Kick-off memo: fatigue test rig for motorcycle frames

We will build a floor-standing rig that bends a motorcycle frame until it has proved its life or cracked. The buyers are frame makers' test laboratories, which now send frames out and wait weeks. We expect to sell 12 a year as a middle-priced machine.

**The frame**
- Swingarm pivot and rear axle are 20 mm; the pivot bosses are 220 mm wide overall.
- The steering head has 55 mm seats and leans 21°.
- Pivot to front axle: 650 to 950 mm; the first frame has 753 mm.
- The tail is loaded 572 mm behind the pivot and about 500 mm above it.
- The frame carries an engine mass of at least 45 kg.

**The test**
- 5 kN to and fro at the front axle, then 5 kN down on the tail, in turn.
- 150,000 cycles of 3 s, about 8 mm each way. The drives last at least 50 such tests.
- Travel at the front axle: 50 mm each way. At the tail: 80 mm clear above it and 80 mm below first contact.
- Speed up to 150 mm/s for later programmes.
- The front support carries 150 kg of axle load.
- Force is measured at both loading points.
- If the frame breaks, its rear axle drops no more than 50 mm.

**The site**
- Clean indoor laboratory with an overhead crane. Frames are changed without dismantling the machine.
- Space: 2.7 x 1.4 m and 2.5 m high, without loose cables. Controls fit inside that space, behind locked doors.
- Mass up to 1.8 t.
- Supply: 400 V three-phase, 16 A, with 2.6 kW installed. Electrics and stopping follow IEC 60204-1.

We have a machine shop, a welding bay and an assembly hall. Local firms offer castings, sheet metal, grinding, heat treatment, plastics, gears, coating and circuit boards.

The designer's answer:

**What the frame does to the rig**

At the front axle the load is 5 kN to and fro. The tail load is harder on the supports. With the frame held at its pivot and front axle, 5 kN on the tail lifts the axle with 5 x 572/753 = 3.8 kN and presses the pivot down with 8.8 kN.

One test lasts 150,000 x 3 s = 125 hours. At 8 mm each way the peak speed is only 2π x 8/3 = 17 mm/s, so force and life size the drives.

**Screw drives instead of oil or a crank**

A hydraulic cylinder would give the force easily, but its pump would run for all 125 hours in a clean laboratory. A crank is cheap, but its stroke is fixed, so the force falls as a cracked frame softens. I choose two electric cylinders, each with a 20 x 5 ball screw.

A 4 N m servo coupled straight to the screw gives 4 x 2π x 0.85/0.005 = 4.3 kN, which is too little. A belt from 24 to 36 teeth raises that to 6.4 kN and still allows 167 mm/s. It also folds the motor back beside the barrel, which saves length and height. The drives limit peak thrust to 10 kN.

The force grows with deflection, so its cubic mean is about 3.15 kN. The 14.5 kN nut then lasts (14.5/3.15)³ = 98 million turns. At 6.4 turns a cycle that is about 15 million cycles.

Both cylinders share caps, pistons, bearings and belt parts. Only barrel, screw, rod and motor differ. The vertical motor has a brake, because a ball screw runs back under load.

**A slotted bed over its own cabinet**

A welded frame with fixed supports would be lighter, but it could not follow pivot-to-axle distances from 650 to 950 mm. I use a 2400 x 1200 x 40 mm steel bed with nine T-slots at 120 mm pitch. It weighs about 810 kg; 60 mm plate would add 450 kg and break the mass limit.

The slots run along the thrust, so friction alone holds the fixtures that way. Four M16 screws at 40 kN each, with a friction of 0.15, hold 24 kN.

The bed rests on 12 pads on a welded tube frame. The three bays below hold the electrics, so no separate cabinet takes floor space.

**Keeping the front thrust straight**

A rod pinned directly to the fork would be simplest. But the 3.8 kN of lift would act 190 mm from the rod's M16 stud and bend it far past yield. The fork therefore stands on a slide with two size 25 profile rails and one block on each.

Rod and fork pin share one line, 350 mm above the bed, so thrust doesn't tip the blocks. A rod end that swivels and floats on its upright screw keeps misalignment out of the load cell. A dog between two polyurethane buffers ends the travel.

**Pressing on a tail that moves away**

As the frame turns about its pivot, the tail moves back 498/572 = 0.87 mm for each millimetre down. A flat foot would scrub and load the rod sideways, so the foot is a 35 mm track roller on a hard plate.

The cylinder hangs from a four-post portal. At 5 kN each of its two long beams, 50 mm square, carries 1.25 kN x 405 mm at the saddle, about 67 MPa at the screw holes. This comes and goes with every cycle, so fatigue of the holes and of the rig's welds is still to be worked out.

**Holding the pivot and catching the rear**

Each pivot support carries 4.4 kN, 147 mm outside the frame's boss, which makes 0.65 kN m. A bare 20 mm shaft would see over 800 MPa. Instead the shaft clamps frame and two thick spacers into one beam with 90 kN. The spacers turn in dry flanged bushes. Their contact ring, 44 to 61 mm across, stays shut up to 1.04 kN m.

The rear axle floats in slotted cheeks. Its 26.9 mm sleeve has 24 mm of play up and down in the 75 mm slots, so a broken frame is caught early.

**A fork that outlasts the frames**

The dummy fork is tempered 42CrMo4. Across its axis it sees 5 x cos 21° = 4.67 kN. That gives about 110 MPa under the 45 mm leg's collar and at most 165 MPa in the 48 mm shank. The leg is shrunk into the stem with 0.072 to 0.122 mm of interference, which avoids threads where the fork bends. I estimate the worst notch stress, in that joint, at 245 MPa, against the 325 MPa that such a bar endures.

**Making twelve a year**

This volume pays for no castings or press tools. Brackets, pedestal and portal are laser- or plasma-cut plate and sawn tube in S235, welded and painted. The cylinder's seat and the slide's top edges are milled after welding, because weld distortion would misalign them. Doors and panels are folded or flat DC01 sheet. Cylinder caps and housings are milled from block, and the barrels are stock cylinder tube, bored true.

Motors, screws, bearings, guides, load cells, drives and switchgear are bought.

**Wiring and stopping**

The front cylinder's leads leave over the bed's right end, and the press leads run down the portal to the left. Both enter through split grommet frames. The stop button first makes both drives brake. After 0.2 s it removes torque and releases the contactor, and the ram's brake closes. One keyed latch shuts each pair of doors.

**Assembly and frame changes**

The cabinet is fitted out and closed before the bed goes on. Fixtures follow, then slide, front cylinder, portal legs, first frame and portal top.

For later frames the foot runs up. The pivot blocks, catch bars and fork pin are released, and the crane lifts the frame. The rear axle needs 51 mm to clear its cheeks. The fork needs 80 mm to pass over the actuator bracket as the frame moves forward from under the portal, and the foot leaves 96 mm.

Belts are changed through a cover. Grease enters through a plug that lines up with the nut when the rod is 90 mm out.

**Check against the brief**

The model that follows doesn't yet have forks for other frame lengths, the operator's computer in its cabinet, screens round its bed or hand controls at the height the standard asks; these and the buyer's choice on tail travel hold up its release.

- Force, 5 kN: drives met, 6.4 kN rated, with a 13.3 kN load cell at each point. The fork's fatigue strength is to be tested.
- Drive life, 50 tests: met by calculation for the nut, with about 100. Thrust alone gives 65 for the press cylinder's thrust bearing, which lasts (12.5/3.15)³ = 62 million turns; belt pull and preload must still be added. Lubrication at short stroke and wear of the dry bushes are to be tested.
- Front travel: 55 mm forward and 75 mm back between switches. Whether the axle then stays clear of the catch depends on where the frame bends, and is to be checked on the first one.
- Tail travel: met above contact, 96 mm. Missed below it: the cylinder has 103 mm, but the rear catch stops a stiff frame after 24 x 572/654 = 21 mm at the tail. The buyer must choose: 80 mm there lowers the axle by 80 x 654/572 = 91 mm, which a 50 mm drop rules out.
- Speed: met, 167 mm/s.
- Axle load, 150 kg: well inside the blocks' 26.5 kN. The pin sits 54 mm from the blocks' middle, where the 3.8 kN of lift puts 0.1 kN m on each, so their moment rating is to be confirmed.
- Frame range: partly missed. The first frame's 20 mm axles, 220 mm bosses and 55 mm head seats at 21° are met as drawn. The slide and its cylinder adjust from 650 to 950 mm, but the fork's length is fixed, so another frame size needs another fork. Portal and rear catch sit on fixed threads and suit one tail and swingarm length; the brief asks for no other. Forks must be designed for the other lengths and checked for bending.
- Engine mass: met, about 52 kg with its hanger.
- Rear drop: met, at most 75 - 26.9 = 48 mm from any height in the slots. Slots of 92 mm would catch the axle 33 mm below rest, but 70 mm of slide travel lifts it by 26 mm, and it could then drop 59 mm. The dog therefore stops the slide after 60 mm forward and 80 mm back. Either moves the axle by about 22 mm, inside the 24 mm left each way.
- Frame change: met, with 96 mm of room for 80 mm of lift.
- Space: met for the rig with its doors shut, 2.41 x 1.21 x 2.26 m at the longest setting. Missed for the controls: drives and controller sit behind the locked doors, but the operator's computer, which sets and logs the tests, stands apart. It must move into the left bay and run on the 24 V supply, with a perforated wall that keeps hands off the live parts in the middle bay; its cooling and the supply's load are to be worked out.
- Mass: estimated at 1.5 t against 1.8 t, to be weighed.
- Supply: missed with both motors at full power. Their shaft power and the 24 V supply make 2 x 1.2 + 0.12 = 2.52 kW, and losses exceed the 0.08 kW left. Losses at full power are to be measured, and the controller must cap the motors' joint power to suit.
- IEC 60204-1: stop category 1 is provided; the circuit is to be tested. Control height is missed: the main switch sits at 0.52 m and the buttons and key switch at 0.56 m, below the 0.6 m asked. They must move up and stay outside the screens.
- Price: not costed.

Two more limits remain. The rig has no guard, so as it stands the laboratory must fence it. It must instead come with screens hung round the bed, above the cabinet's doors and stop button, inside the 2.7 x 1.4 m and open above for the crane, with a door switch that trips the safety relay. Their height, fixings and doors, and the way out for the leads, are to be worked out. Both channels at 5 kN together would raise the fork's peak bending by 29%, so combined tests need a lower force.

design.py (build123d, millimetres) builds the pieces and their assembly, and ends with product, the parts list, where each made piece names the folder of its shop programs. Its other words: bodies: what moves as one, the first standing still; joins: how the copies of a body hold; joints: a tree, each at 0 in the pose drawn; stops: copies that meet at the end of a range; loops: pins that close a linkage; couples: gears, screws, belts and cables; cables: drawn only; order: each copy with the way it comes from, and how far; show: about six seconds of the product at work; yearly: how many are made in a year; spec: the ratings, loads, sizes and flows of such a product; drives: what moves each axis; tools: tool points with their payload; tolerances: datums, sizes and fits that matter, by piece. Part 1 of 4:

FILE: design.py
"""Two-channel servo-electric fatigue rig for motorcycle frames, with a frame under test.

X runs along the bed, Z up. Plates are drawn lying on z = 0, tubes along x, turned pieces along z.
"""
import math

from build123d import *


# ---------------------------------------------------------------- screws (ISO 261, ISO 273, ISO 4762)
PITCH = {3: 0.5, 4: 0.7, 5: 0.8, 6: 1, 8: 1.25, 10: 1.5, 12: 1.75, 16: 2}
CLEAR = {3: 3.4, 4: 4.5, 5: 5.5, 6: 6.6, 8: 9, 10: 11, 12: 13.5, 16: 17.5}
HEAD = {3: 5.5, 4: 7, 5: 8.5, 6: 10, 8: 13, 10: 16, 12: 18, 16: 24}
KEY = {3: 2.5, 4: 3, 5: 4, 6: 5, 8: 6, 10: 8, 12: 10, 16: 14}
SINK = {4: 8, 6: 11, 8: 14, 10: 18, 12: 20}  # counterbores
SUNK = {d: d + 0.5 for d in SINK}  # their depths
FINE = 1.5  # pitch of the large fine threads
WASHER = {10: (20, 10.5, 2), 16: (30, 17, 3)}  # ISO 7089
LEAD_IN = 0.5
BUSH_PRESS = 0.06  # a wrapped bush is so much larger than its H7 seat


def grid(xs, ys):
    return [(x, y) for x in xs for y in ys]


def both(v):
    return (-v, v)


def circle_of(pcd, angles):
    return [(pcd / 2 * math.cos(math.radians(a)), pcd / 2 * math.sin(math.radians(a))) for a in angles]


# ---------------------------------------------------------------- bed (T-slots to DIN 650, 18 wide)
BED_L, BED_W, BED_T, BED_Z = 2400, 1200, 40, 700
SLOT_PITCH, SLOT_W, SLOT_DEPTH, UNDERCUT_W, UNDERCUT_H = 120, 18, 28, 30, 12
SLOT_YS = [k * SLOT_PITCH for k in range(-4, 5)]
SLOT_START, SLOT_ENTRY = -780, 36
BED_TAP = 24

# ---------------------------------------------------------------- cabinet
CAB_L, CAB_W, CAB_Z = 2176, 1160, 118
TUBE_A, TUBE_B, TUBE_WALL, TUBE_R = 60, 40, 5, 7.5  # the wall carries M5 threads
BAY_PITCH = 712
BAY_W = BAY_PITCH - TUBE_B
BAYS = (-BAY_PITCH, 0, BAY_PITCH)
POST_XS = [k * BAY_PITCH for k in (-1.5, -0.5, 0.5, 1.5)]
RAIL_Y = (CAB_W - TUBE_A) / 2
CROSS_L = CAB_W - 2 * TUBE_A
CAB_TOP = BED_Z - BED_T
SILL_Z, LINTEL_Z = CAB_Z + TUBE_A, CAB_TOP - TUBE_B
POST_L, BAY_Z = LINTEL_Z - SILL_Z, (LINTEL_Z + SILL_Z) / 2
POST_SCREWS, CROSS_SCREWS = both(150), (-490, 0, 490)
VENT = 4  # lets the air out of a tube that is welded shut
PAD_L, PAD_W, PAD_T, PAD_Y = 58, 80, 16, 420
BED_BOLTS = [(x + s * (TUBE_B + PAD_L) / 2, y) for x in POST_XS for s in (-1, 1) if abs(x + s * TUBE_B) < CAB_L / 2 for y in both(PAD_Y)]
FOOT_BLOCK, FOOT_BLOCK_L, FOOT_BLOCK_R = 45, 56, 2
FOOT_X, FOOT_D, FOOT_H, FOOT_STEM = (CAB_L - FOOT_BLOCK_L) / 2, 62, 40, 125
FLOOR_T, FLOOR_Z = 2, CAB_Z + 10
MULLION_W, MULLION_T, MAGNET_X = 40, 5, -12
UPRIGHT_Y = -120  # the two posts that carry the mounting plate

SHEET, BEND_R = 1.5, 1.5
DOOR_GAP, DOOR_DEPTH, DOOR_RELIEF = 3, 21.5, 4
DOOR_W, DOOR_H = 332, POST_L - 2 * DOOR_GAP
DOOR_X = (DOOR_W + DOOR_GAP) / 2  # a leaf's middle from its bay's
PIVOT_IN, PIVOT_BACK, PIVOT_HOLE = 22, 10, 6.2
DOOR_PIVOT = DOOR_X + DOOR_W / 2 - PIVOT_IN
DOOR_PIVOT_XS = [c + s for c in BAYS for s in both(DOOR_PIVOT)]
DOOR_PIVOT_Y = -CAB_W / 2 + PIVOT_BACK
LATCH_TURN, DOOR_SWING, BUTTON_SWING = 90, 141, 68  # the leaf with the buttons stops before they reach the post
PIVOT_HEAD = 10
# A left leaf has a lip that lies on the mullion under the right leaf's edge, so that one lock shuts both (IEC 60204-1, 6.2.2).
LIP, LIP_GAP = 14, 0.3
# The leaf with the buttons ends its swing on a slotted stay: a pull of 100 N at its edge puts 310 N on the stay's screw.
STAY_R, STAY_RIM, STAY_T, STAY_FOOT, STAY_SHUT, STAY_PLAY = 100, 14, 3, (20, -6), 18, 0.4
STAY_SCREW = (8, 10, 6, 11, 13, 5.5)  # ISO 7379: shoulder, thread and head, each across and long
STAY_AT = [(x - DOOR_PIVOT, y + DOOR_PIVOT_Y) for x, y in circle_of(2 * STAY_R, [STAY_SHUT])]
LATCH_X, LATCH_UP, LATCH_L, LATCH_W, LATCH_BOSS, LATCH_SCREWS = 38, 35, 108, 28, 20, (8, -38)
PANEL_HOLE = 22.5  # IEC 60947-5-1 mounting hole
BUTTON_UP, STOP_X, START_X = 158, -296, -247
LATCH_HOLES = [(DOOR_X - LATCH_X, LATCH_UP, LATCH_BOSS + 0.5), *[(DOOR_X - LATCH_X, y, CLEAR[4]) for y in LATCH_SCREWS]]
BUTTON_HOLES = [(x + DOOR_X, -BUTTON_UP, PANEL_HOLE) for x in (STOP_X, START_X)]
KEY_HOLES = [*LATCH_HOLES, (0, BUTTON_UP, PANEL_HOLE)]

REAR_L, REAR_H = CAB_L - 12, POST_L + 50
END_W, END_H = CROSS_L - 2, 516
END_ZS = (CAB_Z + TUBE_A / 2, CAB_TOP - TUBE_B / 2)
END_Z = sum(END_ZS) / 2
END_SCREWS = grid(CROSS_SCREWS, [z - END_Z for z in END_ZS])
ENTRY_Y, ENTRY_Z, ENTRY_CUT, ENTRY_SCREW = 200, 260, (124, 36), 72
ENTRY_WAYS = [(-48, 20), (-23, 20), (0, 14), (17, 6), (29, 6), (41, 4), (52, 4)]  # place and diameter
AIR_Y, AIR_Z, AIR_SLOT, AIR_PITCH, AIR_SLOTS = -150, 480, (92, 5), 9, 11
FAN, FAN_T, FAN_HOLES, FAN_HOLE = 120, 38, 105, 4.3
MAIN_SWITCH_Y, MAIN_SWITCH_Z, MAINS_PLUG_D = -400, 520, 64
DATA_Y, DATA_THREAD, DATA_TAIL, DATA_HOLE = -300, 16, 15, 16.2  # Ethernet socket for the operator's computer
# Each sheet has a clinched M5 earth stud; frame and bed have M5 earth screws. Paint is kept off their seats.
PANEL_EARTH_Z, REAR_STUD_X, DOOR_STUD_Z, BED_EARTH_Y, EARTH_TAP, EARTH_STUD_L = 430, 420, 12, -300, 10, 12

PLATE_W, PLATE_H, PLATE_T = BAY_PITCH + TUBE_B, 420, 4
PLATE_Y = UPRIGHT_Y - TUBE_A / 2 - PLATE_T
UPPER_ROW, LOWER_ROW, DRIVE_U = 105, -125, 285
DRIVE, RESISTOR, FILTER = (75, 170, 170), (40, 120, 22), (52, 120, 62)
FILTER_U, EAR = -195, 9
UPPER_RAIL, LOWER_RAIL, LOWER_RAIL_U = 460, 180, -50
DIN_GEAR = {  # place along the rail, then width, height, depth
    "Main breaker": (-195, 54, 85, 72), "Control breaker": (-146, 36, 85, 72), "Contactor": (-95, 45, 77, 86),
    "Safety relay": (-50, 23, 99, 114), "Power supply": (-5, 40, 125, 113), "Controller": (105, 140, 90, 75), "Brake relay": (200, 16, 80, 65)}
TERMINALS = (156, 50, 46)
BOARD_L, BOARD_W, BOARD_T, BOARD_U, STANDOFF = 110, 70, 1.6, 150, 10
BOARD_HOLES = grid(both(BOARD_L / 2 - 5), both(BOARD_W / 2 - 5))
CELL_TERMINALS, SUPPLY_TERMINAL, OUTPUT_TERMINAL = grid(both(22), [-28]), (-25, 28), (25, 28)
PLATE_FIXING = grid(both(BAY_PITCH / 2), POST_SCREWS)
EARTH_AT, EARTH_LUG, EARTH_WASHER = (70, -190), (12, 5.3, 1.5), (10, 5.3, 0.6)
GEAR_SCREWS = [(u, v + s) for u, v, size in [*[(u, UPPER_ROW, DRIVE) for u in both(DRIVE_U)], *[(u, LOWER_ROW, RESISTOR) for u in both(DRIVE_U)], (FILTER_U, LOWER_ROW, FILTER)]
               for s in both(size[1] / 2 + EAR)]
DIN_SCREWS = [*grid((-UPPER_RAIL / 2 + 10, 0, UPPER_RAIL / 2 - 10), [UPPER_ROW]), *grid([LOWER_RAIL_U + s for s in both(LOWER_RAIL / 2 - 10)], [LOWER_ROW])]
STANDOFFS = [(BOARD_U + x, LOWER_ROW + y) for x, y in BOARD_HOLES]

# ---------------------------------------------------------------- portal
PORTAL_X, PORTAL_Y, PORTAL_TOP, LEG_PITCH = -928, 480, 2255, 190
LEG_A, LEG_B = 60, 80
PORTAL_FOOT, PORTAL_CAP, SADDLE = (260, 170, 20), (250, 120, 15), (250, 360, 20)
BEAM = 50
TOP_W, TOP_L = LEG_PITCH + LEG_A, 2 * PORTAL_Y + PORTAL_CAP[1]
BEAM_X, BEAM_Y, BEAM_Z = (TOP_W - BEAM) / 2, (TOP_L - BEAM) / 2, PORTAL_TOP - BEAM / 2
CAP_Z = PORTAL_TOP - BEAM - PORTAL_CAP[2]
LEG_L = CAP_Z - BED_Z - PORTAL_FOOT[2]
LEG_VENT = (LEG_L / 2 - LEG_B, 0)
PORTAL_FOOT_BOLTS = grid((-110, 0, 110), both(65))
CAP_BOLTS = grid(both(30), [PORTAL_Y - BEAM_Y])
SADDLE_BOLTS = grid(both(BEAM_X), both(110))
SADDLE_Z = PORTAL_TOP - BEAM - SADDLE[2]

# ---------------------------------------------------------------- pivot brackets
BASE_T = 30
PIVOT_X, PIVOT_Z, PIVOT_INSIDE = -356, 1035, 250
PIVOT_BASE, PIVOT_TOP_W, PIVOT_T, PIVOT_SKIRT = (250, 270), 110, 25, 28
PIVOT_Y = PIVOT_INSIDE + PIVOT_BASE[1] / 2
PIVOT_BOLTS = grid(both(100), [PIVOT_Y - k * SLOT_PITCH for k in (4, 3)])
AXLE_D, AXLE_THREAD, AXLE_END = 20, 31, 27
AXLE_FIT = AXLE_D - 0.05
JOURNAL_D, PIVOT_BUSH = 30, (34, 16, 42, 2)  # flanged composite bush, ISO 3547: outside, length, flange and its thickness
# The blocks stay on the specimen's spacers; their tongues drop into the notches and their bars are screwed down.
TONGUE_W, TONGUE_PLAY, NOTCH_SINK, NOTCH_FLOOR, NOTCH_LEAD = 42, 0.2, 19, 1, 4
PIVOT_AXIS = PIVOT_Z - BED_Z - BASE_T
NOTCH_W, NOTCH_Y, PIVOT_H = TONGUE_W + TONGUE_PLAY, PIVOT_AXIS - NOTCH_FLOOR, PIVOT_AXIS + NOTCH_SINK
RIB_L, RIB_H, RIB_T, RIB_X, RIB_TIP = 215, 206, 12, 53, 10
HOLD_DOWN = grid(both(RIB_X), [RIB_H - 40])  # holes that hold the upright on the mill
CLAMP_L, CLAMP_T, CLAMP_SCREWS, CLAMP_TAP = 94, 20, both(34), 24
CLAMP_TOP, SLING_TAP, SLING_IN, SLING_L = NOTCH_SINK + CLAMP_T, 14, 12, 35  # the middle screw takes the lug of a crane sling
FRAME_HALF = 110  # over the specimen's pivot bosses
# The shaft clamps spacers and frame into one beam (90 kN, 360 MPa in its thread relief), which turns in the bushes. The spacers bear on a ring
# of 44 to 61, which stays shut up to 1040 N m; 5 kN on the tail asks 640 N m, both channels 740, and the rated thrust 820.
SPACER_FACE_D, SPACER_FACE_L, SPACER_RECESS, SPACER_D, SPACER_TAPER, SIDE_PLAY = 62, 10, (44, 1), 42, 30, 0.5
SPACER_OUT = PIVOT_INSIDE + PIVOT_T + 2
PIVOT_SHAFT_L = 2 * (SPACER_OUT + AXLE_END)

# ---------------------------------------------------------------- rear catch
# A sound frame is carried by pivot and fork alone, and its axle floats in the cheeks: the slide's whole travel moves it 22 up and 22 down.
# When frame or fork breaks, the axle is caught 24 from rest, above by the bars and below by the slots' floors, and drops 48 at most.
AXLE_X, AXLE_Z, AXLE_HALF = -1010, 965, 126
REAR_BASE, REAR_BOLTS = (130, 190, 20), grid(both(45), both(35))
CHEEK_FOOT, CHEEK_TOP, CHEEK_T, CHEEK_IN, CHEEK_PLAY = 120, 104, 20, 63, 4
CATCH_W, CATCH_H, CATCH_R, CATCH_LEAD, CATCH_T, CATCH_SCREWS, CATCH_TAP = 44, 75, 8, 5, 20, both(39), 24
AXLE_SLEEVE_D, AXLE_SLEEVE_WALL, AXLE_SLEEVE_L = 26.9, 3.2, 2 * (CHEEK_IN + CHEEK_T + CHEEK_PLAY)
CATCH_Z = AXLE_Z + CATCH_H / 2
CHEEK_H = CATCH_Z - BED_Z - REAR_BASE[2]
LINK_REAR, LINK_FRONT, LINK_W, LINK_T = (-650, 1192), (-410, 1262), 32, 16
LINK_L = math.dist(LINK_REAR, LINK_FRONT)
LINK_EAR, LINK_EYE = LINK_T / 2 + 12, 10.1

# ---------------------------------------------------------------- actuator bracket
PUSH_Z, BRACKET_X = 1050, 667
BRACKET_BASE, BRACKET_T, BRACKET_TOP_W, BRACKET_H = (180, 500), 25, 260, 376
BRACKET_BOLTS = grid((-30, 60), both(SLOT_PITCH))
BRACKET_AXIS = PUSH_Z - BED_Z - BASE_T
NOSE_WAY, BRACKET_HOLE, WEDGE_WASHER = 58, 13.5, (21, 10.7, 2.5)  # the cylinder is set in line with the slide, 1 each way, and then tightened
FLANGE_SEAT, FLANGE_SEAT_DEPTH = (136, 100, 12), 1  # milled square to the base after welding
SEAT_X = BRACKET_X + BRACKET_T - FLANGE_SEAT_DEPTH
STRUT_L, STRUT_H, STRUT_W, STRUT_T, STRUT_Y = 146, 204, 34, BRACKET_T, 170

# ---------------------------------------------------------------- slide
PEDESTAL_X, PEDESTAL_L, PEDESTAL_W, SLIDE_BASE_W = 441, 262, 400, 530
SLIDE_BOLTS = grid(both(95), both(2 * SLOT_PITCH))
SIDE_H, SIDE_T, END_PLATE_H, END_PLATE_T = 114, 16, 170, 12
SIDE_L, SIDE_Y = PEDESTAL_L - 2 * END_PLATE_T, (PEDESTAL_W - SIDE_T) / 2
RAIL_BED_Z, RAIL_BED_T, SHOULDER = BED_Z + BASE_T + SIDE_H, 25, 3
RAIL_BED_L = SIDE_L - 1
RAIL_BED_XS, SIDE_TAP = (-90, 0, 90), 18
SIDE_RELIEF = (12, 3)  # at both ends of a side's top edge, which is milled after welding
END_NOTCH, END_NOTCH_R = (52, 36), 4  # the rails run through the ends, and the blocks' end caps may follow
GUIDE_Y, GUIDE_L, GUIDE_W, GUIDE_H, GUIDE_XS = 150, PEDESTAL_L, 23, 22, (-90, -30, 30, 90)  # profile rail, size 25
GUIDE_SEAT_W = GUIDE_W + 0.1
GUIDE_Z = RAIL_BED_Z + RAIL_BED_T - SHOULDER
BLOCK_X, BLOCK_H, BLOCK_HOLES = 451, 36, grid(both(22.5), both(28.5))
CARRIAGE_X, CARRIAGE_Z, CARRIAGE_L, CARRIAGE_T, CARRIAGE_YS = 438, GUIDE_Z + BLOCK_H, 140, 16, (-190, 226)
CARRIAGE_SCREWS = [(BLOCK_X - CARRIAGE_X + x, s + y) for s in both(GUIDE_Y) for x, y in BLOCK_HOLES]
# Past a limit switch the slide has 5 to brake in before the dog meets a buffer, and 19 more before a block nears the end of its rail.
# The dog is so long that it stops the slide before a sound frame's axle meets the rear catch.
DOG, DOG_HOLES = (58, 50, 25), grid([0], both(13))
DOG_SCREWS = [(BLOCK_X - CARRIAGE_X + x, y) for x, y in DOG_HOLES]
BUFFER_D, BUFFER_L, BUFFER_Z = 25, 20, 885
SCALE, SCALE_Z, SCALE_XS, READ_HEAD_Y = (226, 18, 18), 828, both(104), 211
READ_HEAD_SCREWS = grid([BLOCK_X - CARRIAGE_X + x for x in both(12)], [READ_HEAD_Y])
RISER, RISER_SCREWS = (CARRIAGE_L, 220, 64), grid(both(45), both(85))
RISER_Z = CARRIAGE_Z + CARRIAGE_T
CLEVIS, CLEVIS_Z = (CARRIAGE_L, 100, 94), RISER_Z + RISER[2]
CLEVIS_SCREWS, CLEVIS_TAP, CLEVIS_DOWELS, DOWEL_D, DOWEL_L = grid((18, 52), both(34)), 20, grid([-14], both(35)), 8, 20
JAW_W, JAW_END, JAW_R = 36, 2, 11
JAW_FLOOR, JAW_LEAD = 44, 4  # the fork's eye rests on the floor 0.8 low, and the pin's nose lifts it
PIN_X, PIN_D = 397, 20
PIN_AT = (PIN_X - CARRIAGE_X, PUSH_Z - CLEVIS_Z)
KEEPER, KEEPER_XS, KEEPER_DROP, KEEPER_TAP = (52, 24, 6), both(17), 19.3, 12
PIN_GROOVE_D, PIN_GROOVE_R, PIN_NOSE, PIN_NECK, PIN_KNOB = 12.5, 1, (15, 10), (22, 18), (32, 12)
CELL_D, CELL_L, CELL_HUB, CELL_TAP, CELL_STUD, JAM_NUT = 105, 52, 8, 24, 21, (16, 24, 8)
# A rod end (ISO 12240-4, M16) joins cell and clevis. It swivels, and floats on its upright pin, so that cylinder and rails don't bend the cell.
SWIVEL_D, SWIVEL_BALL, SWIVEL_HEAD, SWIVEL_H, SWIVEL_THREAD, SWIVEL_IN = 16, (28.6, 21), (42, 15), 66, 40, 20
SWIVEL_SLOT, SWIVEL_SLOT_DEPTH, SWIVEL_BORE_L, SWIVEL_TAP = (48, 22, 8.5), 42, 49.5, 22
SWIVEL_SCREW = (SWIVEL_D, 50, 12, 18, 24, 11)  # ISO 7379

# ---------------------------------------------------------------- the ram's foot
# The tail moves 0.9 back for each millimetre down, so the foot is a roller on a hard plate, and cell and rod feel about 2% of the thrust sideways.
COUPLING_D, COUPLING_L, COUPLING_TAP = 70, 42, 25
ROLLER_D, ROLLER_BORE, ROLLER_W, ROLLER_RACE = 35, 15, 19, 20  # track roller NUTR 15
YOKE_D, YOKE_FLATS, YOKE_L, YOKE_NECK = 48, 40, 43, 12
YOKE_WEB, YOKE_SLOT, ROLLER_DROP = 10, ROLLER_W + 0.2, 29
YOKE_SET_SCREW = (0, (YOKE_FLATS + YOKE_SLOT) / 4)
PRESSURE_PLATE, PRESSURE_SCREWS, PRESSURE_Z = (70, 84, 8), grid([0], both(32)), 1525  # between the tail's rails

# ---------------------------------------------------------------- dummy fork: heights along its axis, from the pin
# It has to outlast the frames, so it has no thread or groove where it is bent, and every shoulder is blended. With 5 kN to and fro at the pin,
# nominal stress x notch factor is 113 x 1.5 MPa under the leg's collar, 90 x 2.7 in the shrink fit and 157 x 1.2 above the stem's cone;
# turned and tempered 42CrMo4 of this size endures 325.
RAKE = 21
LEG_D, EYE_R, EYE_ABOVE, COLLAR_D, COLLAR_FROM, COLLAR_R = 45, 20, 46, 66, 222, 9
EYE_FLATS, FORK_BUSH = 32.6, (23, 16.5, 30, 1.5)  # flanged composite bushes, ISO 3547, which run dry at 8 MPa
SLEEVE_D, SLEEVE_FROM, SLEEVE_TO, SLEEVE_STEP, CROWN_D = 65, 235, 292, 10, 55
SHRINK_D, SHRINK_L, SHRINK_FIT, SHRINK_R, SOCKET_FLOOR_R = 50, 50, 0.1, 2, 8  # the stem is warmed to 300 C and shrunk on to the leg
SHRINK_LIMITS = (-0.003, 0.022)  # of the leg's spigot as drawn: the fit is H7/x7 to ISO 286
HEAD_FROM, HEAD_TO, HEAD_D, STEM_THREAD_D, STEM_TOP = 377, 565, 68, 30, 622
CONE_D, CONE_FLANGE, CONE_TIP, CONE_L = 62, 12, 49, 12  # inside the head tube
SHANK_D, STEM_D, STEM_SEAT_L, STEM_BLEND = 48, 32, 32, 20  # the shank tapers as the moment falls
STEM_SHANK_TO = HEAD_TO + CONE_FLANGE - 5
RELIEF = 3  # width of the groove at the end of a thread

# ---------------------------------------------------------------- engine dummy and spare post
WEIGHT_D, WEIGHT_H, WEIGHT_AT, WEIGHT_LEAN = 165, 228, (-152, 0, 936), 3.5
LIFTING_TAP = 24  # for an eye bolt M12
WEIGHT_SCREWS, WEIGHT_TAP, COUNTERSINK = grid(both(45), [0]), 28, 27
HANGER_W, HANGER_XS, HANGER_T = 130, (-150, 118), 25
HANGER_UP_H, HANGER_UP_T, HANGER_TAB_L = 180, 20, 67
MOUNT_D, MOUNT_L, MOUNT_TAP, MOUNT_HALF = 28, 150, 24, 100
MOUNTS = [(HANGER_XS[0] + 16, MOUNT_D / 2), (HANGER_XS[1] + MOUNT_D / 2, 141)]
POST_AT, POST_D, POST_WAIST, POST_H, POST_ENDS, POST_BORE = (68, -446), 46, 43, 248, (26, 60), 30

# ---------------------------------------------------------------- electric cylinder: z along the rod from the barrel's rear end, x toward the motor
PUSH_STROKE, PUSH_OUT, PRESS_STROKE, PRESS_OUT = 150, 65, 200, 94
SWITCH_OUTS = ((10, 140), (0, PRESS_STROKE))  # how far each rod is out at its two limit switches
BARREL, BARREL_R, BARREL_EXTRA, FLUTE_D = 80, 8, 82, 7
FLUTES = [*grid(both(26), both(BARREL / 2 + 1.5)), *grid(both(BARREL / 2 + 1.5), both(26))]
# The barrel is stock tube for ISO 15552 cylinders of size 63, with its screw channels 56.5 apart; it is bored true and its keyway is broached.
STOCK_BORE, BORE, TIES, TIE_TAP, KEYWAY, SENSOR_GROOVE = 63, 64, grid(both(56.5 / 2), both(56.5 / 2)), 20, (10.2, 35), (5.2, 4.5)
SPIGOT_D, SPIGOT_L = BORE - 0.1, 3
REAR_FLANGE, BOSS_D, MOTOR_PLATE_T = 6, 58, 16
PLATE_BACK = -REAR_FLANGE - MOTOR_PLATE_T
BOSS_END = PLATE_BACK + 0.3  # the bearings stand proud, so that the retainer clamps their outer rings
BEARING = (15, 35, 11)  # 760202, 60 degree angular contact
RING_BORE, RETAINER_T, RETAINER_HOLES, RETAINER_TAP = 29, 6, circle_of(46.5, (45, 135, 225, 315)), 12  # the retainer's screws take thread lock and 3 N m
FRONT_FLANGE, NOSE_D, NOSE_L, FRONT_MOUNTS = (BARREL, 116, 14), 56, 16, grid(both(22), both(48))
ROD_D, ROD_BORE, ROD_THREAD_D, ROD_THREAD_L = 40, 22, 33, 14  # the tube's short thread sees 15 MPa in shear at peak thrust
ROD_FLATS, ROD_FLATS_L, ROD_STANDS = 36, 12, 18  # a spanner holds the rod while piston, cell or coupling is tightened; the flats never reach the wiper
ROD_PLAY, CHROME = 0.03, 0.02  # the rod is ground under size, and is f7 with its chrome, as a wrapped bush to ISO 3547 asks
WIPER, GUIDE_BUSH, ROD_WAY = (48, 5), (44, 25), 41
WIPER_PRESS, WIPER_LIP = 0.09, 39
SCREW_D, LEAD, SCREW_JOURNAL, SCREW_END = 20, 5, 32, (12, 32)
NUT_D, NUT_L, NUT_FLANGE, NUT_FLATS, NUT_HOLES = 36, 30, (58, 10), 44, circle_of(47, (45, 90, 135, 225, 270, 315))  # flange to DIN 69051
BUMPER, FRONT_BUMPER, SPARE_TRAVEL = (35, 25, 6), (58, 44, 6), 5  # each lies so far past the end of the stroke
PISTON_D, PISTON_L, PISTON_TAP, WEAR_RING, WEAR_RING_ZS = BORE - 1, NUT_L + ROD_THREAD_L, 13, (60.9, 6), (3, 35)
STRIP_T, GUIDE_KEY, GUIDE_KEY_R, MAGNET = 1.5, (20, 10, 8), 26.7, (8, 4)
PISTON_Z = SPIGOT_L + BUMPER[2] + SPARE_TRAVEL + NUT_FLANGE[1]  # drawn in
ROD_EXTRA = BARREL_EXTRA + FRONT_FLANGE[2] + NOSE_L + SPARE_TRAVEL + ROD_STANDS - PISTON_Z - PISTON_L
SWIVEL_X = SEAT_X - NOSE_L - ROD_STANDS - SPARE_TRAVEL - PUSH_OUT - CELL_L - SWIVEL_H + SWIVEL_IN
# The rod draws air through a breather. With the rod 90 out, the grease plug's hole lines up with the funnel nipple in the nut's flange.
PORT_X, PORT_DEPTH, BREATHER_Z, GREASE_OUT = 8, 14, 12, 90
GREASE_Z = PISTON_Z - NUT_FLANGE[1] / 2 + GREASE_OUT
PORTS = ((BREATHER_Z, 5), (GREASE_Z, 6))
CENTRES, BELT_PITCH, BELT_TEETH, BELT_W, SCREW_TEETH, MOTOR_TEETH = 114.6, 5, 76, 20, 36, 24  # HTD 5M
PULLEY_Z, PULLEY_HUB, PULLEY_FLANGE = -SCREW_JOURNAL, (32, 9), 1.5
HOUSING_W, HOUSING_H, HOUSING_R = 116, 46, 5
HOUSING_L = CENTRES + HOUSING_W
# To change a belt: cover off, the motor's screws slackened from outside, and the belt slid off the screw's pulley, which has no flanges.
WINDOW_W, WINDOW_XS, WINDOW_R = 80, (-40, CENTRES + 36), 16
COVER_W, COVER_XS, COVER_T, COVER_SCREWS, COVER_TAP = 86, (-57, CENTRES + 55), 2, grid((-49, CENTRES + 47), both(14)), 10
HOUSING_SCREWS = [*grid((-49, 42), both(50)), *grid([CENTRES + 50], both(28))]
HOUSING_MOUNTS, HOUSING_TAP = grid(both(20), both(50)), 18
HOUSING_BACK = PLATE_BACK - HOUSING_H
MOTOR, MOTOR_SPIGOT, MOTOR_HOLES, MOTOR_SHAFT = 110, 95, grid(both(46), both(46)), (19, 55)  # 110 servo flange
BELT_SLACK, BELT_TAKE_UP = 9, 1.5  # the motor moves so far in to free the belt, and so far out
SERVO_L, SERVO_SOCKETS, BRAKE_MOTOR_L, BRAKE_MOTOR_SOCKETS = 200, (48, 145), 310, (215, 258)
MOTOR_FLANGE_T, MOTOR_CORNER, MOTOR_FRONT, MOTOR_CAP, SOCKET = 15, 29, 30, 35, (23, 14)
NUT_POCKET = (15.5, 13.3, 3.2)  # an M8 nut slides in it with the motor, and can't turn
PLUG_D, PLUG_H, PLUG_L = 28, 42, 46

# ---------------------------------------------------------------- the specimen, seen from the side: x, z and corner radius
FRAME_OUTLINE = [(-744, 1362, 5), (-626, 1342, 200), (-520, 1314, 200), (-413, 1319, 50), (-358, 1368, 200), (-258, 1492, 80), (-168, 1492, 300), (-73, 1472, 300), (35, 1455, 60),
                 (150, 1556, 40), (192, 1572, 0), (256, 1405, 0), (226, 1380, 15), (214, 1335, 60), (221, 1292, 30), (187, 1227, 60), (142, 1178, 100), (-8, 1040, 14), (-38, 1070, 14), (82, 1195, 30),
                 (89, 1272, 30), (-15, 1370, 14), (-106, 1328, 30), (-187, 1350, 40), (-258, 1288, 200), (-324, 1229, 60), (-344, 1153, 60), (-306, 1087, 80), (-294, 1015, 60),
                 (-256, 950, 16), (-296, 928, 16), (-340, 995, 30), (-392, 1012, 24), (-384, 1102, 20), (-526, 1170, 300), (-616, 1214, 200), (-683, 1273, 200), (-736, 1332, 40)]
FRAME_WALL, FRAME_RECESS = 16, 6
FRAME_FIELDS = [  # the fields that lie back from the spar's face: rear flange and belly
    [(-720, 1310), (-600, 1240, 300), (-481, 1180), (-385, 1130, 10), (-395, 1080), (-720, 1200)],
    [(-383, 1192, 20), (-326, 1273, 200), (-217, 1374, 60), (-100, 1379), (-30, 1389, 10), (0, 1340), (-200, 1230), (-330, 1140)]]
HANGER_GROOVE = ((137, 1220), (27, 1101), 16)
FRAME_ROWS = [  # x, half-width below, crease height and half-width, shoulder height and half-width
    (-770, 62, 1356, 72, 1400, 48), (-650, 74, 1320, 86, 1362, 58), (-520, 90, 1284, 101, 1326, 70), (-410, 100, 1284, 110, 1334, 76), (-330, 100, 1350, 112, 1406, 74),
    (-240, 100, 1446, 113, 1498, 74), (-130, 98, 1452, 111, 1500, 74), (-20, 94, 1392, 102, 1440, 64), (90, 84, 1306, 88, 1354, 48), (180, 66, 1250, 70, 1294, 34), (280, 44, 1190, 46, 1230, 26)]
FRAME_WINDOWS = [(136, 1415, 56, 36, 105), (-100, 1426, 28, 26, 90), (174, 1303, 14, 12, 90), (109, 1351, 12, 10, 90), (-418, 1158, 12, 10, 90)]  # x, z, length, width, lean
FRAME_LUGS = [([(140, 1195), (196, 1225), (198, 1175), (176, 1122), (158, 1140)], (176, 1146), 52),
              ([(-270, 1300), (-215, 1345), (-204, 1315), (-218, 1300), (-206, 1268), (-225, 1266)], (-219, 1280), 90),
              ([(-425, 1305), (-412, 1362), (-388, 1366), (-365, 1335)], (-400, 1350), 72),
              ([(-345, 1225), (-312, 1200), (-314, 1184), (-350, 1170)], (-323, 1194), 88),
              ([(100, 1495), (112, 1545), (140, 1560), (152, 1535)], (126, 1542), 18)]  # outline, hole, inner face
FLANGE_HOLES, FLANGE_HOLE = [(-582 + 17 * k, 1213 - 7 * k) for k in range(4)], 7
TANK_BOSSES, TANK_BOSS_Y, TANK_BOSS = [(-75, 1484), (-17, 1460)], 66, (16, 34)  # x and top; diameter and height
FRAME_TIES = [(-60, 1448, 30, 66), (-360, 1305, 36, 100), (-700, 1332, 26, 66), (175, 1262, 34, 60)]  # cross tubes: x, z, diameter, half-length
TAIL_OUTLINE = [(-965, 1539, 4), (-880, 1539, 120), (-737, 1472, 400), (-655, 1427, 100), (-618, 1378, 8), (-632, 1330, 0), (-738, 1345, 0), (-775, 1386, 200), (-845, 1443, 400), (-933, 1505, 60), (-965, 1518, 4)]
TAIL_SLOTS = [((-880, 1508), (-690, 1418)), ((-850, 1470), (-725, 1388)), ((-715, 1372), (-648, 1380))]
TAIL_Y, TAIL_T, TAIL_BRIDGE, SEAT_RAIL = 46, 16, 10, ((-630, 1372), (-420, 1312))
ARM_ROWS = [  # x, y from and to, z from and to
    (-1062, 94, 116, 935, 1003), (-1000, 90, 121, 905, 1018), (-920, 88, 124, 889, 1031), (-840, 84, 126, 889, 1041), (-770, 76, 124, 899, 1072), (-700, 64, 118, 914, 1128),
    (-620, 52, 106, 934, 1122), (-540, 44, 92, 955, 1108), (-470, 40, 82, 975, 1094), (-405, 40, 78, 996, 1076), (-345, 44, 76, 1014, 1056)]
ARM_HALF, BOSS_OD = 84, 60
ARM_LUG, ARM_LUG_HOLE, ARM_LUG_YS = [(-512, 990), (-495, 941, 12), (-471, 941, 12), (-454, 995)], (-483, 955, 9), (54, 66)
CHAIN_RIB, CHAIN_RIB_YS = [(-947, 1000), (-945, 1055, 20), (-904, 1094, 30), (-745, 1096), (-745, 1000)], (98, 112)  # on the far arm
TOWER_OUTLINE = [(-705, 1100, 0), (-692, 1137, 30), (-655, 1228, 16), (-600, 1185, 60), (-440, 1110, 30), (-440, 1060, 0), (-705, 1060, 0)]
TOWER_WINDOWS = [(-603, 1147, 42), (-549, 1122, 14)]

UP, DOWN = (Align.CENTER, Align.CENTER, Align.MIN), (Align.CENTER, Align.CENTER, Align.MAX)
X, Y, Z = Vector(1, 0, 0), Vector(0, 1, 0), Vector(0, 0, 1)


# ================================================================ features
def face_at(origin, normal=Z, x=None):
    return Plane(origin, x_dir=x or (Y if abs(Vector(normal).X) > 0.9 else X), z_dir=normal)


def level(z, normal=Z):
    return face_at((0, 0, z), normal)


def holes(plane, points, d, depth):
    """Round holes that go into the piece from the plane."""
    with Locations(plane), Locations(*points):
        Cylinder(d / 2, depth, align=DOWN, mode=Mode.SUBTRACT)


def tapped(plane, points, d, depth, pitch=None):
    """Blind threads, drilled three pitches deeper."""
    pitch = pitch or PITCH[d]
    holes(plane, points, d, depth)
    holes(plane, points, d - pitch, depth + 3 * pitch)


def counterbored(plane, points, d, depth):
    holes(plane, points, CLEAR[d], depth)
    holes(plane, points, SINK[d], SUNK[d])


def rounded(corners):
    """A sketch through corners (x, y) or (x, y, radius)."""
    with BuildSketch() as sketch:
        with BuildLine():
            Polyline(*[c[:2] for c in corners], close=True)
        make_face()
        for x, y, r in [c for c in corners if len(c) > 2 and c[2]]:
            fillet(sketch.vertices().sort_by_distance((x, y, 0))[0], r)
    return sketch.sketch


def oblong(length, width, r=0, at=(0, 0)):
    with BuildSketch() as sketch:
        with Locations(at):
            RectangleRounded(length, width, r) if r else Rectangle(length, width)
    return sketch.sketch


def plate(outline, t, z=0, mode=Mode.ADD):
    extrude(Pos(0, 0, z) * outline, amount=t, dir=Z, mode=mode)


def turned(profile, mode=Mode.ADD):
    """Revolves corners (diameter, z) or (diameter, z, radius) about the z axis."""
    revolve(Plane.XZ * rounded([(d / 2, *rest) for d, *rest in profile]), Axis.Z, mode=mode)


def ring(outer, inner, length, z=0):
    turned([(inner, z), (outer, z), (outer, z + length), (inner, z + length)])


def tube(length, w, h, wall=TUBE_WALL, r=TUBE_R):
    extrude(Plane.YZ * (oblong(w, h, r) - oblong(w - 2 * wall, h - 2 * wall, r - wall)), amount=length / 2, both=True)


def stud(d, pitch, shoulder, length):
    """Corners of a threaded end from its shoulder to its tip: relief, thread, chamfer. A negative length points down."""
    way, root = math.copysign(1, length), d - 1.5 * pitch
    relief = max(RELIEF, 2 * pitch)
    return [(root, shoulder), (root, shoulder + way * relief), (d, shoulder + way * relief), (d, shoulder + length - way * 0.75 * pitch), (root, shoulder + length)]


def edge_to(d, z, way=1, c=LEAD_IN):
    """A broken edge where the diameter d ends at z, going that way along the axis."""
    return [(d, z - way * c), (d - 2 * c, z)]


def flats(across, z0, z1, size=100):
    with Locations(*[(0, y, z0) for y in both((across + size) / 2)]):
        Box(size, size, z1 - z0, align=UP, mode=Mode.SUBTRACT)


# ================================================================ bed and cabinet
PORTAL_BOLTS = [(PORTAL_X + x, s + y) for s in both(PORTAL_Y) for x, y in PORTAL_FOOT_BOLTS]
BED_THREADS = [*PORTAL_BOLTS, *[(AXLE_X + x, y) for x, y in REAR_BOLTS]]


def make_bed():
    neck = SLOT_DEPTH - UNDERCUT_H
    with BuildPart() as bed:
        Box(BED_L, BED_W, BED_T, align=DOWN)
        with BuildSketch(Plane.YZ.offset(SLOT_START)):
            with Locations(*grid(SLOT_YS, [-neck / 2])):
                Rectangle(SLOT_W, neck)
            with Locations(*grid(SLOT_YS, [-neck - UNDERCUT_H / 2])):
                Rectangle(UNDERCUT_W, UNDERCUT_H)
        extrude(amount=BED_L / 2 - SLOT_START, mode=Mode.SUBTRACT)
        holes(Plane.XY, grid([SLOT_START], SLOT_YS), SLOT_ENTRY, SLOT_DEPTH)
        counterbored(Plane.XY, BED_BOLTS, 12, BED_T)
        tapped(Plane.XY, BED_THREADS, 12, BED_TAP)
        tapped(level(-BED_T, -Z), [(0, -BED_EARTH_Y)], 5, EARTH_TAP)
    return bed.part


PIVOT_THREADS, STAY_THREAD = grid(DOOR_PIVOT_XS, [DOOR_PIVOT_Y + RAIL_Y]), [(x, y + RAIL_Y) for x, y in STAY_AT]


def make_top_rail():
    with BuildPart() as rail:
        tube(CAB_L, TUBE_A, TUBE_B)
        holes(level(-TUBE_B / 2 + TUBE_WALL), PIVOT_THREADS, 5, TUBE_WALL)
    return rail.part


def make_bottom_rail():
    with BuildPart() as rail:
        tube(CAB_L, TUBE_A, TUBE_A)
        holes(level(TUBE_A / 2), PIVOT_THREADS, 5, TUBE_WALL)
        holes(level(TUBE_A / 2), STAY_THREAD, STAY_SCREW[2], TUBE_WALL)
        holes(level(-TUBE_A / 2 + TUBE_WALL), grid(both(FOOT_X), [0]), CLEAR[16], TUBE_WALL)
    return rail.part


def make_front_post():
    with BuildPart() as post:
        tube(POST_L, TUBE_B, TUBE_A)
        holes(level(TUBE_A / 2), [(0, 0)], 5, TUBE_WALL)
    return post.part


def make_rear_post():
    with BuildPart() as post:
        tube(POST_L, TUBE_B, TUBE_A)
        holes(level(TUBE_A / 2), grid(POST_SCREWS, [0]), 5, TUBE_WALL)
    return post.part


def make_top_cross_rail():
    with BuildPart() as rail:
        tube(CROSS_L, TUBE_B, TUBE_B)
        holes(level(TUBE_B / 2), grid(CROSS_SCREWS, [0]), 5, TUBE_WALL)
    return rail.part


def make_bottom_cross_rail():
    with BuildPart() as rail:
        tube(CROSS_L, TUBE_A, TUBE_B)
        holes(level(TUBE_B / 2), grid(CROSS_SCREWS, [0]), 5, TUBE_WALL)
    return rail.part


def make_bed_pad():
    with BuildPart() as pad:
        plate(oblong(PAD_L, PAD_W), PAD_T)
        holes(level(PAD_T), [(0, 0)], 12, PAD_T)
    return pad.part


def make_foot_block():
    with BuildPart() as block:
        extrude(Plane.YZ * oblong(FOOT_BLOCK, FOOT_BLOCK, FOOT_BLOCK_R), amount=FOOT_BLOCK_L / 2, both=True)
        holes(level(FOOT_BLOCK / 2), [(0, 0)], 16, FOOT_BLOCK)
    return block.part


def make_mullion():
    with BuildPart() as mullion:
        plate(oblong(MULLION_W, POST_L), MULLION_T)
        holes(level(MULLION_T), [(MAGNET_X, 0)], 4, MULLION_T)
    return mullion.part


def make_door_stay():
    """A quadrant about the leaf's pivot, welded on its bottom flange."""
    rim, (x, y) = STAY_R + STAY_RIM, STAY_FOOT
    with BuildPart() as stay:
        with BuildSketch():
            Circle(rim)
            Polygon((x, y), (2 * rim, y), (2 * rim, 2 * rim), (-2 * x, 2 * rim), align=None, mode=Mode.INTERSECT)
            with BuildLine(mode=Mode.PRIVATE):
                way = CenterArc((0, 0), STAY_R, STAY_SHUT - 2, BUTTON_SWING + 2)
            SlotArc(way, STAY_SCREW[0] + STAY_PLAY, mode=Mode.SUBTRACT)
        extrude(amount=STAY_T)
    return stay.part


def make_floor_sheet():
    with BuildPart() as floor:
        plate(oblong(BAY_W, CROSS_L), FLOOR_T)
    return floor.part


def channel(width, depth=DOOR_DEPTH, lip=0):
    """Section of a sheet with a flange folded up at each side. The second flange is so deep, and may end in a lip that is folded outward."""
    w, outer = width / 2, BEND_R + SHEET
    end = [(w, depth - SHEET, BEND_R), (w - SHEET + lip, depth - SHEET), (w - SHEET + lip, depth), (w - SHEET, depth, outer)] if lip else [(w, depth), (w - SHEET, depth)]
    return rounded([(-w, DOOR_DEPTH), (-w, 0, outer), (w, 0, outer), *end, (w - SHEET, SHEET, BEND_R), (SHEET - w, SHEET, BEND_R), (SHEET - w, DOOR_DEPTH)])


LEFT_EDGE, RIGHT_EDGE = (DOOR_DEPTH, LIP), (DOOR_DEPTH - SHEET - LIP_GAP, 0)  # closing edges: depth and lip


def leaf(edge, cutouts=()):
    """A leaf with its face on z = 0, hinged on its -x side."""
    with BuildPart() as door:
        extrude(Plane.XZ * channel(DOOR_W, *edge), amount=DOOR_H / 2 - DOOR_RELIEF, both=True)
        extrude(Plane.YZ * channel(DOOR_H), amount=DOOR_W / 2 - DOOR_RELIEF, both=True)
        holes(face_at((PIVOT_IN - DOOR_W / 2, DOOR_H / 2, PIVOT_BACK), Y), [(0, 0)], PIVOT_HOLE, DOOR_H)
        holes(face_at((-DOOR_W / 2, 0, DOOR_STUD_Z), -X), [(0, 0)], 5, SHEET)
        for x, y, d in cutouts:
            holes(level(SHEET), [(x, y)], d, SHEET)
    return door.part


def make_plain_door():
    return leaf(LEFT_EDGE)


def make_latch_door():
    return leaf(RIGHT_EDGE, LATCH_HOLES)


def make_button_door():
    return leaf(LEFT_EDGE, BUTTON_HOLES)


def make_key_door():
    return leaf(RIGHT_EDGE, KEY_HOLES)


def make_rear_panel():
    with BuildPart() as panel:
        plate(oblong(REAR_L, REAR_H, 4), SHEET)
        holes(level(SHEET), grid(POST_XS, POST_SCREWS), CLEAR[5], SHEET)
        holes(level(SHEET), [(REAR_STUD_X, 0)], 5, SHEET)
    return panel.part


def end_panel(side, cutouts):
    """An end panel with its outer face on z = 0; its x runs along the rig's y at the left end (side -1), against it at the right."""
    with BuildPart() as panel:
        with BuildSketch():
            RectangleRounded(END_W, END_H, 4)
            with Locations((-side * ENTRY_Y, ENTRY_Z - END_Z)):
                RectangleRounded(*ENTRY_CUT, 4, mode=Mode.SUBTRACT)
            with Locations((-side * AIR_Y, AIR_Z - END_Z)), GridLocations(0, AIR_PITCH, 1, AIR_SLOTS):
                SlotOverall(*AIR_SLOT, mode=Mode.SUBTRACT)
        extrude(amount=SHEET)
        holes(level(SHEET), END_SCREWS, CLEAR[5], SHEET)
        holes(level(SHEET), grid([-side * ENTRY_Y + x for x in both(ENTRY_SCREW)], [ENTRY_Z - END_Z]), CLEAR[4], SHEET)
        holes(level(SHEET), [(-side * MAIN_SWITCH_Y, PANEL_EARTH_Z - END_Z)], 5, SHEET)
        for points, d in cutouts:
            holes(level(SHEET), points, d, SHEET)
    return panel.part


FAN_SCREWS = grid([AIR_Y + x for x in both(FAN_HOLES / 2)], [AIR_Z - END_Z + y for y in both(FAN_HOLES / 2)])


def make_fan_panel():
    return end_panel(-1, [(FAN_SCREWS, CLEAR[5])])


def make_switch_panel():
    return end_panel(1, [([(-y, MAIN_SWITCH_Z - END_Z)], d) for y, d in ((MAIN_SWITCH_Y, PANEL_HOLE), (DATA_Y, DATA_HOLE))])


def make_mounting_plate():
    with BuildPart() as sheet:
        plate(oblong(PLATE_W, PLATE_H, 6), PLATE_T)
        holes(level(PLATE_T), PLATE_FIXING, CLEAR[5], PLATE_T)
        holes(level(PLATE_T), [*GEAR_SCREWS, *DIN_SCREWS], 4, PLATE_T)
        holes(level(PLATE_T), STANDOFFS, 3, PLATE_T)
        holes(level(PLATE_T), [EARTH_AT], 5, PLATE_T)
    return sheet.part


def make_amplifier_board():
    with BuildPart() as board:
        plate(oblong(BOARD_L, BOARD_W), BOARD_T)
        holes(level(BOARD_T), BOARD_HOLES, 3.2, BOARD_T)
    return board.part


# ================================================================ portal
def make_portal_post():
    with BuildPart() as post:
        tube(LEG_L, LEG_B, LEG_A)
        holes(level(LEG_A / 2), [LEG_VENT], VENT, TUBE_WALL)
    return post.part


def make_portal_foot():
    with BuildPart() as foot:
        plate(oblong(*PORTAL_FOOT[:2], 4), PORTAL_FOOT[2])
        holes(level(PORTAL_FOOT[2]), PORTAL_FOOT_BOLTS, CLEAR[12], PORTAL_FOOT[2])
    return foot.part


def make_portal_cap():
    with BuildPart() as cap:
        plate(oblong(*PORTAL_CAP[:2], 4), PORTAL_CAP[2])
        holes(level(PORTAL_CAP[2]), CAP_BOLTS, 12, PORTAL_CAP[2])
    return cap.part


def mitred_beam(length, bolts):
    """A side of the top frame; its long face is toward -y. The screws' heads pass through the top wall and bear on the lower one."""
    with BuildPart() as beam:
        tube(length, BEAM, BEAM)
        for s in (-1, 1):
            split(bisect_by=Plane((s * (length - BEAM) / 2, 0, 0), z_dir=(s, 1, 0)), keep=Keep.BOTTOM)
        holes(level(BEAM / 2), grid(bolts, [0]), CLEAR[12], BEAM)
        holes(level(BEAM / 2), grid(bolts, [0]), SINK[12], TUBE_WALL)
    return beam.part


def make_long_beam():
    return mitred_beam(TOP_L, sorted({y for x, y in SADDLE_BOLTS}))


def make_short_beam():
    return mitred_beam(TOP_W, [x for x, y in CAP_BOLTS])


SADDLE_HOLES, SADDLE_THREADS = [[(-y, -x) for x, y in points] for points in (HOUSING_MOUNTS, COVER_SCREWS)]


def make_saddle():
    """The vertical cylinder's belt is reached from above, through the window."""
    with BuildPart() as saddle:
        plate(oblong(*SADDLE[:2], 4) - Rot(0, 0, -90) * window_outline(), SADDLE[2])
        tapped(level(SADDLE[2]), SADDLE_THREADS, 5, COVER_TAP)
        holes(level(SADDLE[2]), SADDLE_BOLTS, 12, SADDLE[2])
        holes(level(SADDLE[2]), SADDLE_HOLES, CLEAR[8], SADDLE[2])
    return saddle.part


# ================================================================ brackets and supports
def base_plate(size, bolts):
    with BuildPart() as base:
        plate(oblong(*size, 5), BASE_T)
        holes(level(BASE_T), bolts, CLEAR[16], BASE_T)
    return base.part


def make_pivot_base():
    return base_plate(PIVOT_BASE, PIVOT_BOLTS)


def pivot_outline(stock=0):
    """stock is left on the top edge and in the notch, for the mill."""
    foot, top, notch = PIVOT_BASE[0] / 2 - 5, PIVOT_TOP_W / 2, NOTCH_W - 2 * stock
    top -= stock * (foot - top) / (PIVOT_H - PIVOT_SKIRT)
    with BuildSketch() as sketch:
        add(rounded([(-foot, 0), (foot, 0), (foot, PIVOT_SKIRT), (top, PIVOT_H + stock), (-top, PIVOT_H + stock), (-foot, PIVOT_SKIRT)]))
        with Locations((0, NOTCH_Y + notch / 2)):
            SlotCenterToCenter(notch, notch, rotation=90, mode=Mode.SUBTRACT)
    return sketch.sketch


def make_pivot_upright():
    with BuildPart() as upright:
        plate(pivot_outline(), PIVOT_T)
        chamfer(upright.edges().filter_by(Axis.Z).group_by(Axis.Y)[-1].sort_by(Axis.X)[1:3], NOTCH_LEAD)
        holes(level(PIVOT_T), HOLD_DOWN, CLEAR[6], PIVOT_T)
        tapped(face_at((0, PIVOT_H, PIVOT_T / 2), Y), grid(CLAMP_SCREWS, [0]), 10, CLAMP_TAP)
    return upright.part


def make_pivot_rib():
    with BuildPart() as rib:
        plate(rounded([(0, 0), (RIB_L, 0), (RIB_L, RIB_TIP), (RIB_TIP, RIB_H), (0, RIB_H)]), RIB_T)
    return rib.part

def block_outline(stock=0):
    """stock is left beside the tongue and under the bar, for the mill."""
    with BuildSketch() as sketch:
        Circle(TONGUE_W / 2)
        add(oblong(TONGUE_W + 2 * stock, NOTCH_SINK, 0, (0, NOTCH_SINK / 2)))
        add(oblong(CLAMP_L, CLAMP_T + stock, 0, (0, CLAMP_TOP - (CLAMP_T + stock) / 2)))
    return sketch.sketch


BLOCK_TOP, BUSH_LEAD = face_at((0, CLAMP_TOP, PIVOT_T / 2), Y), 1


def make_pivot_block():
    """Drawn about the pivot's axis, with the side of the bush's flange up."""
    bore = PIVOT_BUSH[0]
    with BuildPart() as block:
        plate(block_outline(), PIVOT_T)
        turned(solid([(bore, 0), (bore, PIVOT_T - BUSH_LEAD), (bore + 2 * BUSH_LEAD, PIVOT_T)]), Mode.SUBTRACT)
        holes(BLOCK_TOP, grid(CLAMP_SCREWS, [0]), CLEAR[10], CLAMP_T)
        tapped(BLOCK_TOP, [(0, 0)], 10, SLING_TAP)
    return block.part


def axle_profile(length):
    """A shaft for a bore of 20 H7, with M20 x 1.5 on both ends."""
    half = [(AXLE_FIT, length / 2 - AXLE_THREAD - RELIEF), *stud(AXLE_D, FINE, length / 2 - AXLE_THREAD - RELIEF, AXLE_THREAD + RELIEF)]
    return [(d, -z) for d, z in half[::-1]] + half


def solid(profile):
    return [(0, profile[0][1]), *profile, (0, profile[-1][1])]


PIVOT_SHAFT, REAR_AXLE = axle_profile(PIVOT_SHAFT_L), axle_profile(2 * (AXLE_HALF + AXLE_END))


def make_pivot_shaft():
    with BuildPart() as shaft:
        turned(solid(PIVOT_SHAFT))
    return shaft.part


def make_rear_axle():
    with BuildPart() as axle:
        turned(solid(REAR_AXLE))
    return axle.part


SPACER_L, JOURNAL_FIT = SPACER_OUT - FRAME_HALF, JOURNAL_D - 0.04
SPACER_SHOULDER = PIVOT_INSIDE - PIVOT_BUSH[3] - SIDE_PLAY - FRAME_HALF
SPACER = [*edge_to(SPACER_FACE_D, 0, -1)[::-1], (SPACER_FACE_D, SPACER_FACE_L), (SPACER_D, SPACER_FACE_L + SPACER_TAPER), *edge_to(SPACER_D, SPACER_SHOULDER),
          (JOURNAL_FIT, SPACER_SHOULDER), *edge_to(JOURNAL_FIT, SPACER_L)]
SPACER_BORE = AXLE_D + 0.2
SPACER_MOUTH = [(SPACER_RECESS[0], 0), SPACER_RECESS, (SPACER_BORE, SPACER_RECESS[1])]


def make_pivot_spacer():
    with BuildPart() as spacer:
        turned([*SPACER_MOUTH[::-1], *SPACER, (SPACER_BORE, SPACER_L)])
    return spacer.part


def make_axle_sleeve():
    with BuildPart() as sleeve:
        ring(AXLE_SLEEVE_D, AXLE_SLEEVE_D - 2 * AXLE_SLEEVE_WALL, AXLE_SLEEVE_L, -AXLE_SLEEVE_L / 2)
    return sleeve.part


def make_rear_base():
    with BuildPart() as base:
        plate(oblong(*REAR_BASE[:2], 4), REAR_BASE[2])
        holes(level(REAR_BASE[2]), REAR_BOLTS, CLEAR[12], REAR_BASE[2])
    return base.part


CHEEK_EDGE = face_at((0, CHEEK_H, CHEEK_T / 2), Y)


def make_rear_cheek():
    side = [(CHEEK_FOOT / 2, 0, 0), (CHEEK_TOP / 2, CHEEK_H, 0), (CATCH_W / 2 + CATCH_LEAD, CHEEK_H, 0), (CATCH_W / 2, CHEEK_H - CATCH_LEAD, 0), (CATCH_W / 2, CHEEK_H - CATCH_H, CATCH_R)]
    with BuildPart() as cheek:
        plate(rounded([*side, *[(-x, y, r) for x, y, r in side[::-1]]]), CHEEK_T)
        tapped(CHEEK_EDGE, grid(CATCH_SCREWS, [0]), 10, CATCH_TAP)
    return cheek.part


def make_catch_bar():
    with BuildPart() as bar:
        plate(oblong(CHEEK_TOP, CHEEK_T, 2), CATCH_T)
        holes(level(CATCH_T), grid(CATCH_SCREWS, [0]), CLEAR[10], CATCH_T)
    return bar.part


def make_damper_link():
    with BuildPart() as link:
        with BuildSketch():
            SlotCenterToCenter(LINK_L, LINK_W)
        extrude(amount=LINK_T)
        holes(level(LINK_T), grid(both(LINK_L / 2), [0]), LINK_EYE, LINK_T)
    return link.part


def make_bracket_base():
    return base_plate(BRACKET_BASE, BRACKET_BOLTS)


BRACKET_SCREWS = [(y, BRACKET_AXIS + x) for x, y in FRONT_MOUNTS]


def make_bracket_upright():
    foot, top = BRACKET_BASE[1] / 2 - 5, BRACKET_TOP_W / 2
    with BuildPart() as upright:
        plate(rounded([(-foot, 0), (foot, 0), (foot, PIVOT_SKIRT), (top, BRACKET_H, 6), (-top, BRACKET_H, 6), (-foot, PIVOT_SKIRT)]), BRACKET_T)
        plate(oblong(*FLANGE_SEAT, (0, BRACKET_AXIS)), FLANGE_SEAT_DEPTH, BRACKET_T - FLANGE_SEAT_DEPTH, Mode.SUBTRACT)
        holes(level(BRACKET_T), [(0, BRACKET_AXIS)], NOSE_WAY, BRACKET_T)
        holes(level(BRACKET_T), BRACKET_SCREWS, BRACKET_HOLE, BRACKET_T)
    return upright.part


def make_bracket_strut():
    with BuildPart() as strut:
        plate(rounded([(STRUT_L - STRUT_W, 0), (STRUT_L, 0), (0, STRUT_H), (0, STRUT_H * (1 - STRUT_W / STRUT_L))]), STRUT_T)
    return strut.part


# ================================================================ slide
def make_slide_base():
    return base_plate((PEDESTAL_L + 10, SLIDE_BASE_W), SLIDE_BOLTS)


SCALE_SCREWS = grid(SCALE_XS, [SCALE_Z - BED_Z - BASE_T - SIDE_H / 2])


def side_outline(stock=0):
    """stock is left on the top edge, for the mill."""
    x, top, (length, drop) = SIDE_L / 2, SIDE_H / 2, SIDE_RELIEF
    half = [(x, -top), (x, top - drop), (x - length, top - drop), (x - length, top + stock)]
    return rounded([*half, *[(-u, v) for u, v in half[::-1]]])


def make_near_side(scale=False):
    with BuildPart() as side:
        plate(side_outline(), SIDE_T)
        tapped(face_at((0, SIDE_H / 2, SIDE_T / 2), Y), grid(RAIL_BED_XS, [0]), 8, SIDE_TAP)
        if scale:
            holes(level(SIDE_T), SCALE_SCREWS, 4, SIDE_T)
    return side.part


def make_far_side():
    return make_near_side(scale=True)


BUFFER_AT = (0, BUFFER_Z - BED_Z - BASE_T)


def make_pedestal_end():
    w = PEDESTAL_W / 2
    with BuildPart() as end:
        plate(rounded([(-w, 0), (w, 0), (w, END_PLATE_H, 4), (-w, END_PLATE_H, 4)]), END_PLATE_T)
        for x in both(GUIDE_Y):
            plate(oblong(END_NOTCH[0], 2 * END_NOTCH[1], END_NOTCH_R, (x, END_PLATE_H)), END_PLATE_T, mode=Mode.SUBTRACT)
        holes(level(END_PLATE_T), [BUFFER_AT], 6, END_PLATE_T)
    return end.part


RAIL_BED_SCREWS, GUIDE_SCREWS = grid(RAIL_BED_XS, both(SIDE_Y)), grid(GUIDE_XS, both(GUIDE_Y))


def make_rail_bed():
    with BuildPart() as bed:
        plate(oblong(RAIL_BED_L, PEDESTAL_W + 4), RAIL_BED_T)
        with Locations(*[(0, y, RAIL_BED_T) for y in both(GUIDE_Y)]):
            Box(RAIL_BED_L, GUIDE_SEAT_W, SHOULDER, align=DOWN, mode=Mode.SUBTRACT)
        holes(level(RAIL_BED_T), GUIDE_SCREWS, 6, RAIL_BED_T)
        holes(level(RAIL_BED_T), RAIL_BED_SCREWS, CLEAR[8], RAIL_BED_T)
    return bed.part


def make_carriage_plate():
    top = level(CARRIAGE_T)
    with BuildPart() as carriage:
        plate(oblong(CARRIAGE_L, CARRIAGE_YS[1] - CARRIAGE_YS[0], 4, (0, sum(CARRIAGE_YS) / 2)), CARRIAGE_T)
        holes(top, CARRIAGE_SCREWS, CLEAR[8], CARRIAGE_T)
        holes(top, READ_HEAD_SCREWS, CLEAR[4], CARRIAGE_T)
        holes(top, RISER_SCREWS, 12, CARRIAGE_T)
        holes(top, DOG_SCREWS, 8, CARRIAGE_T)
    return carriage.part
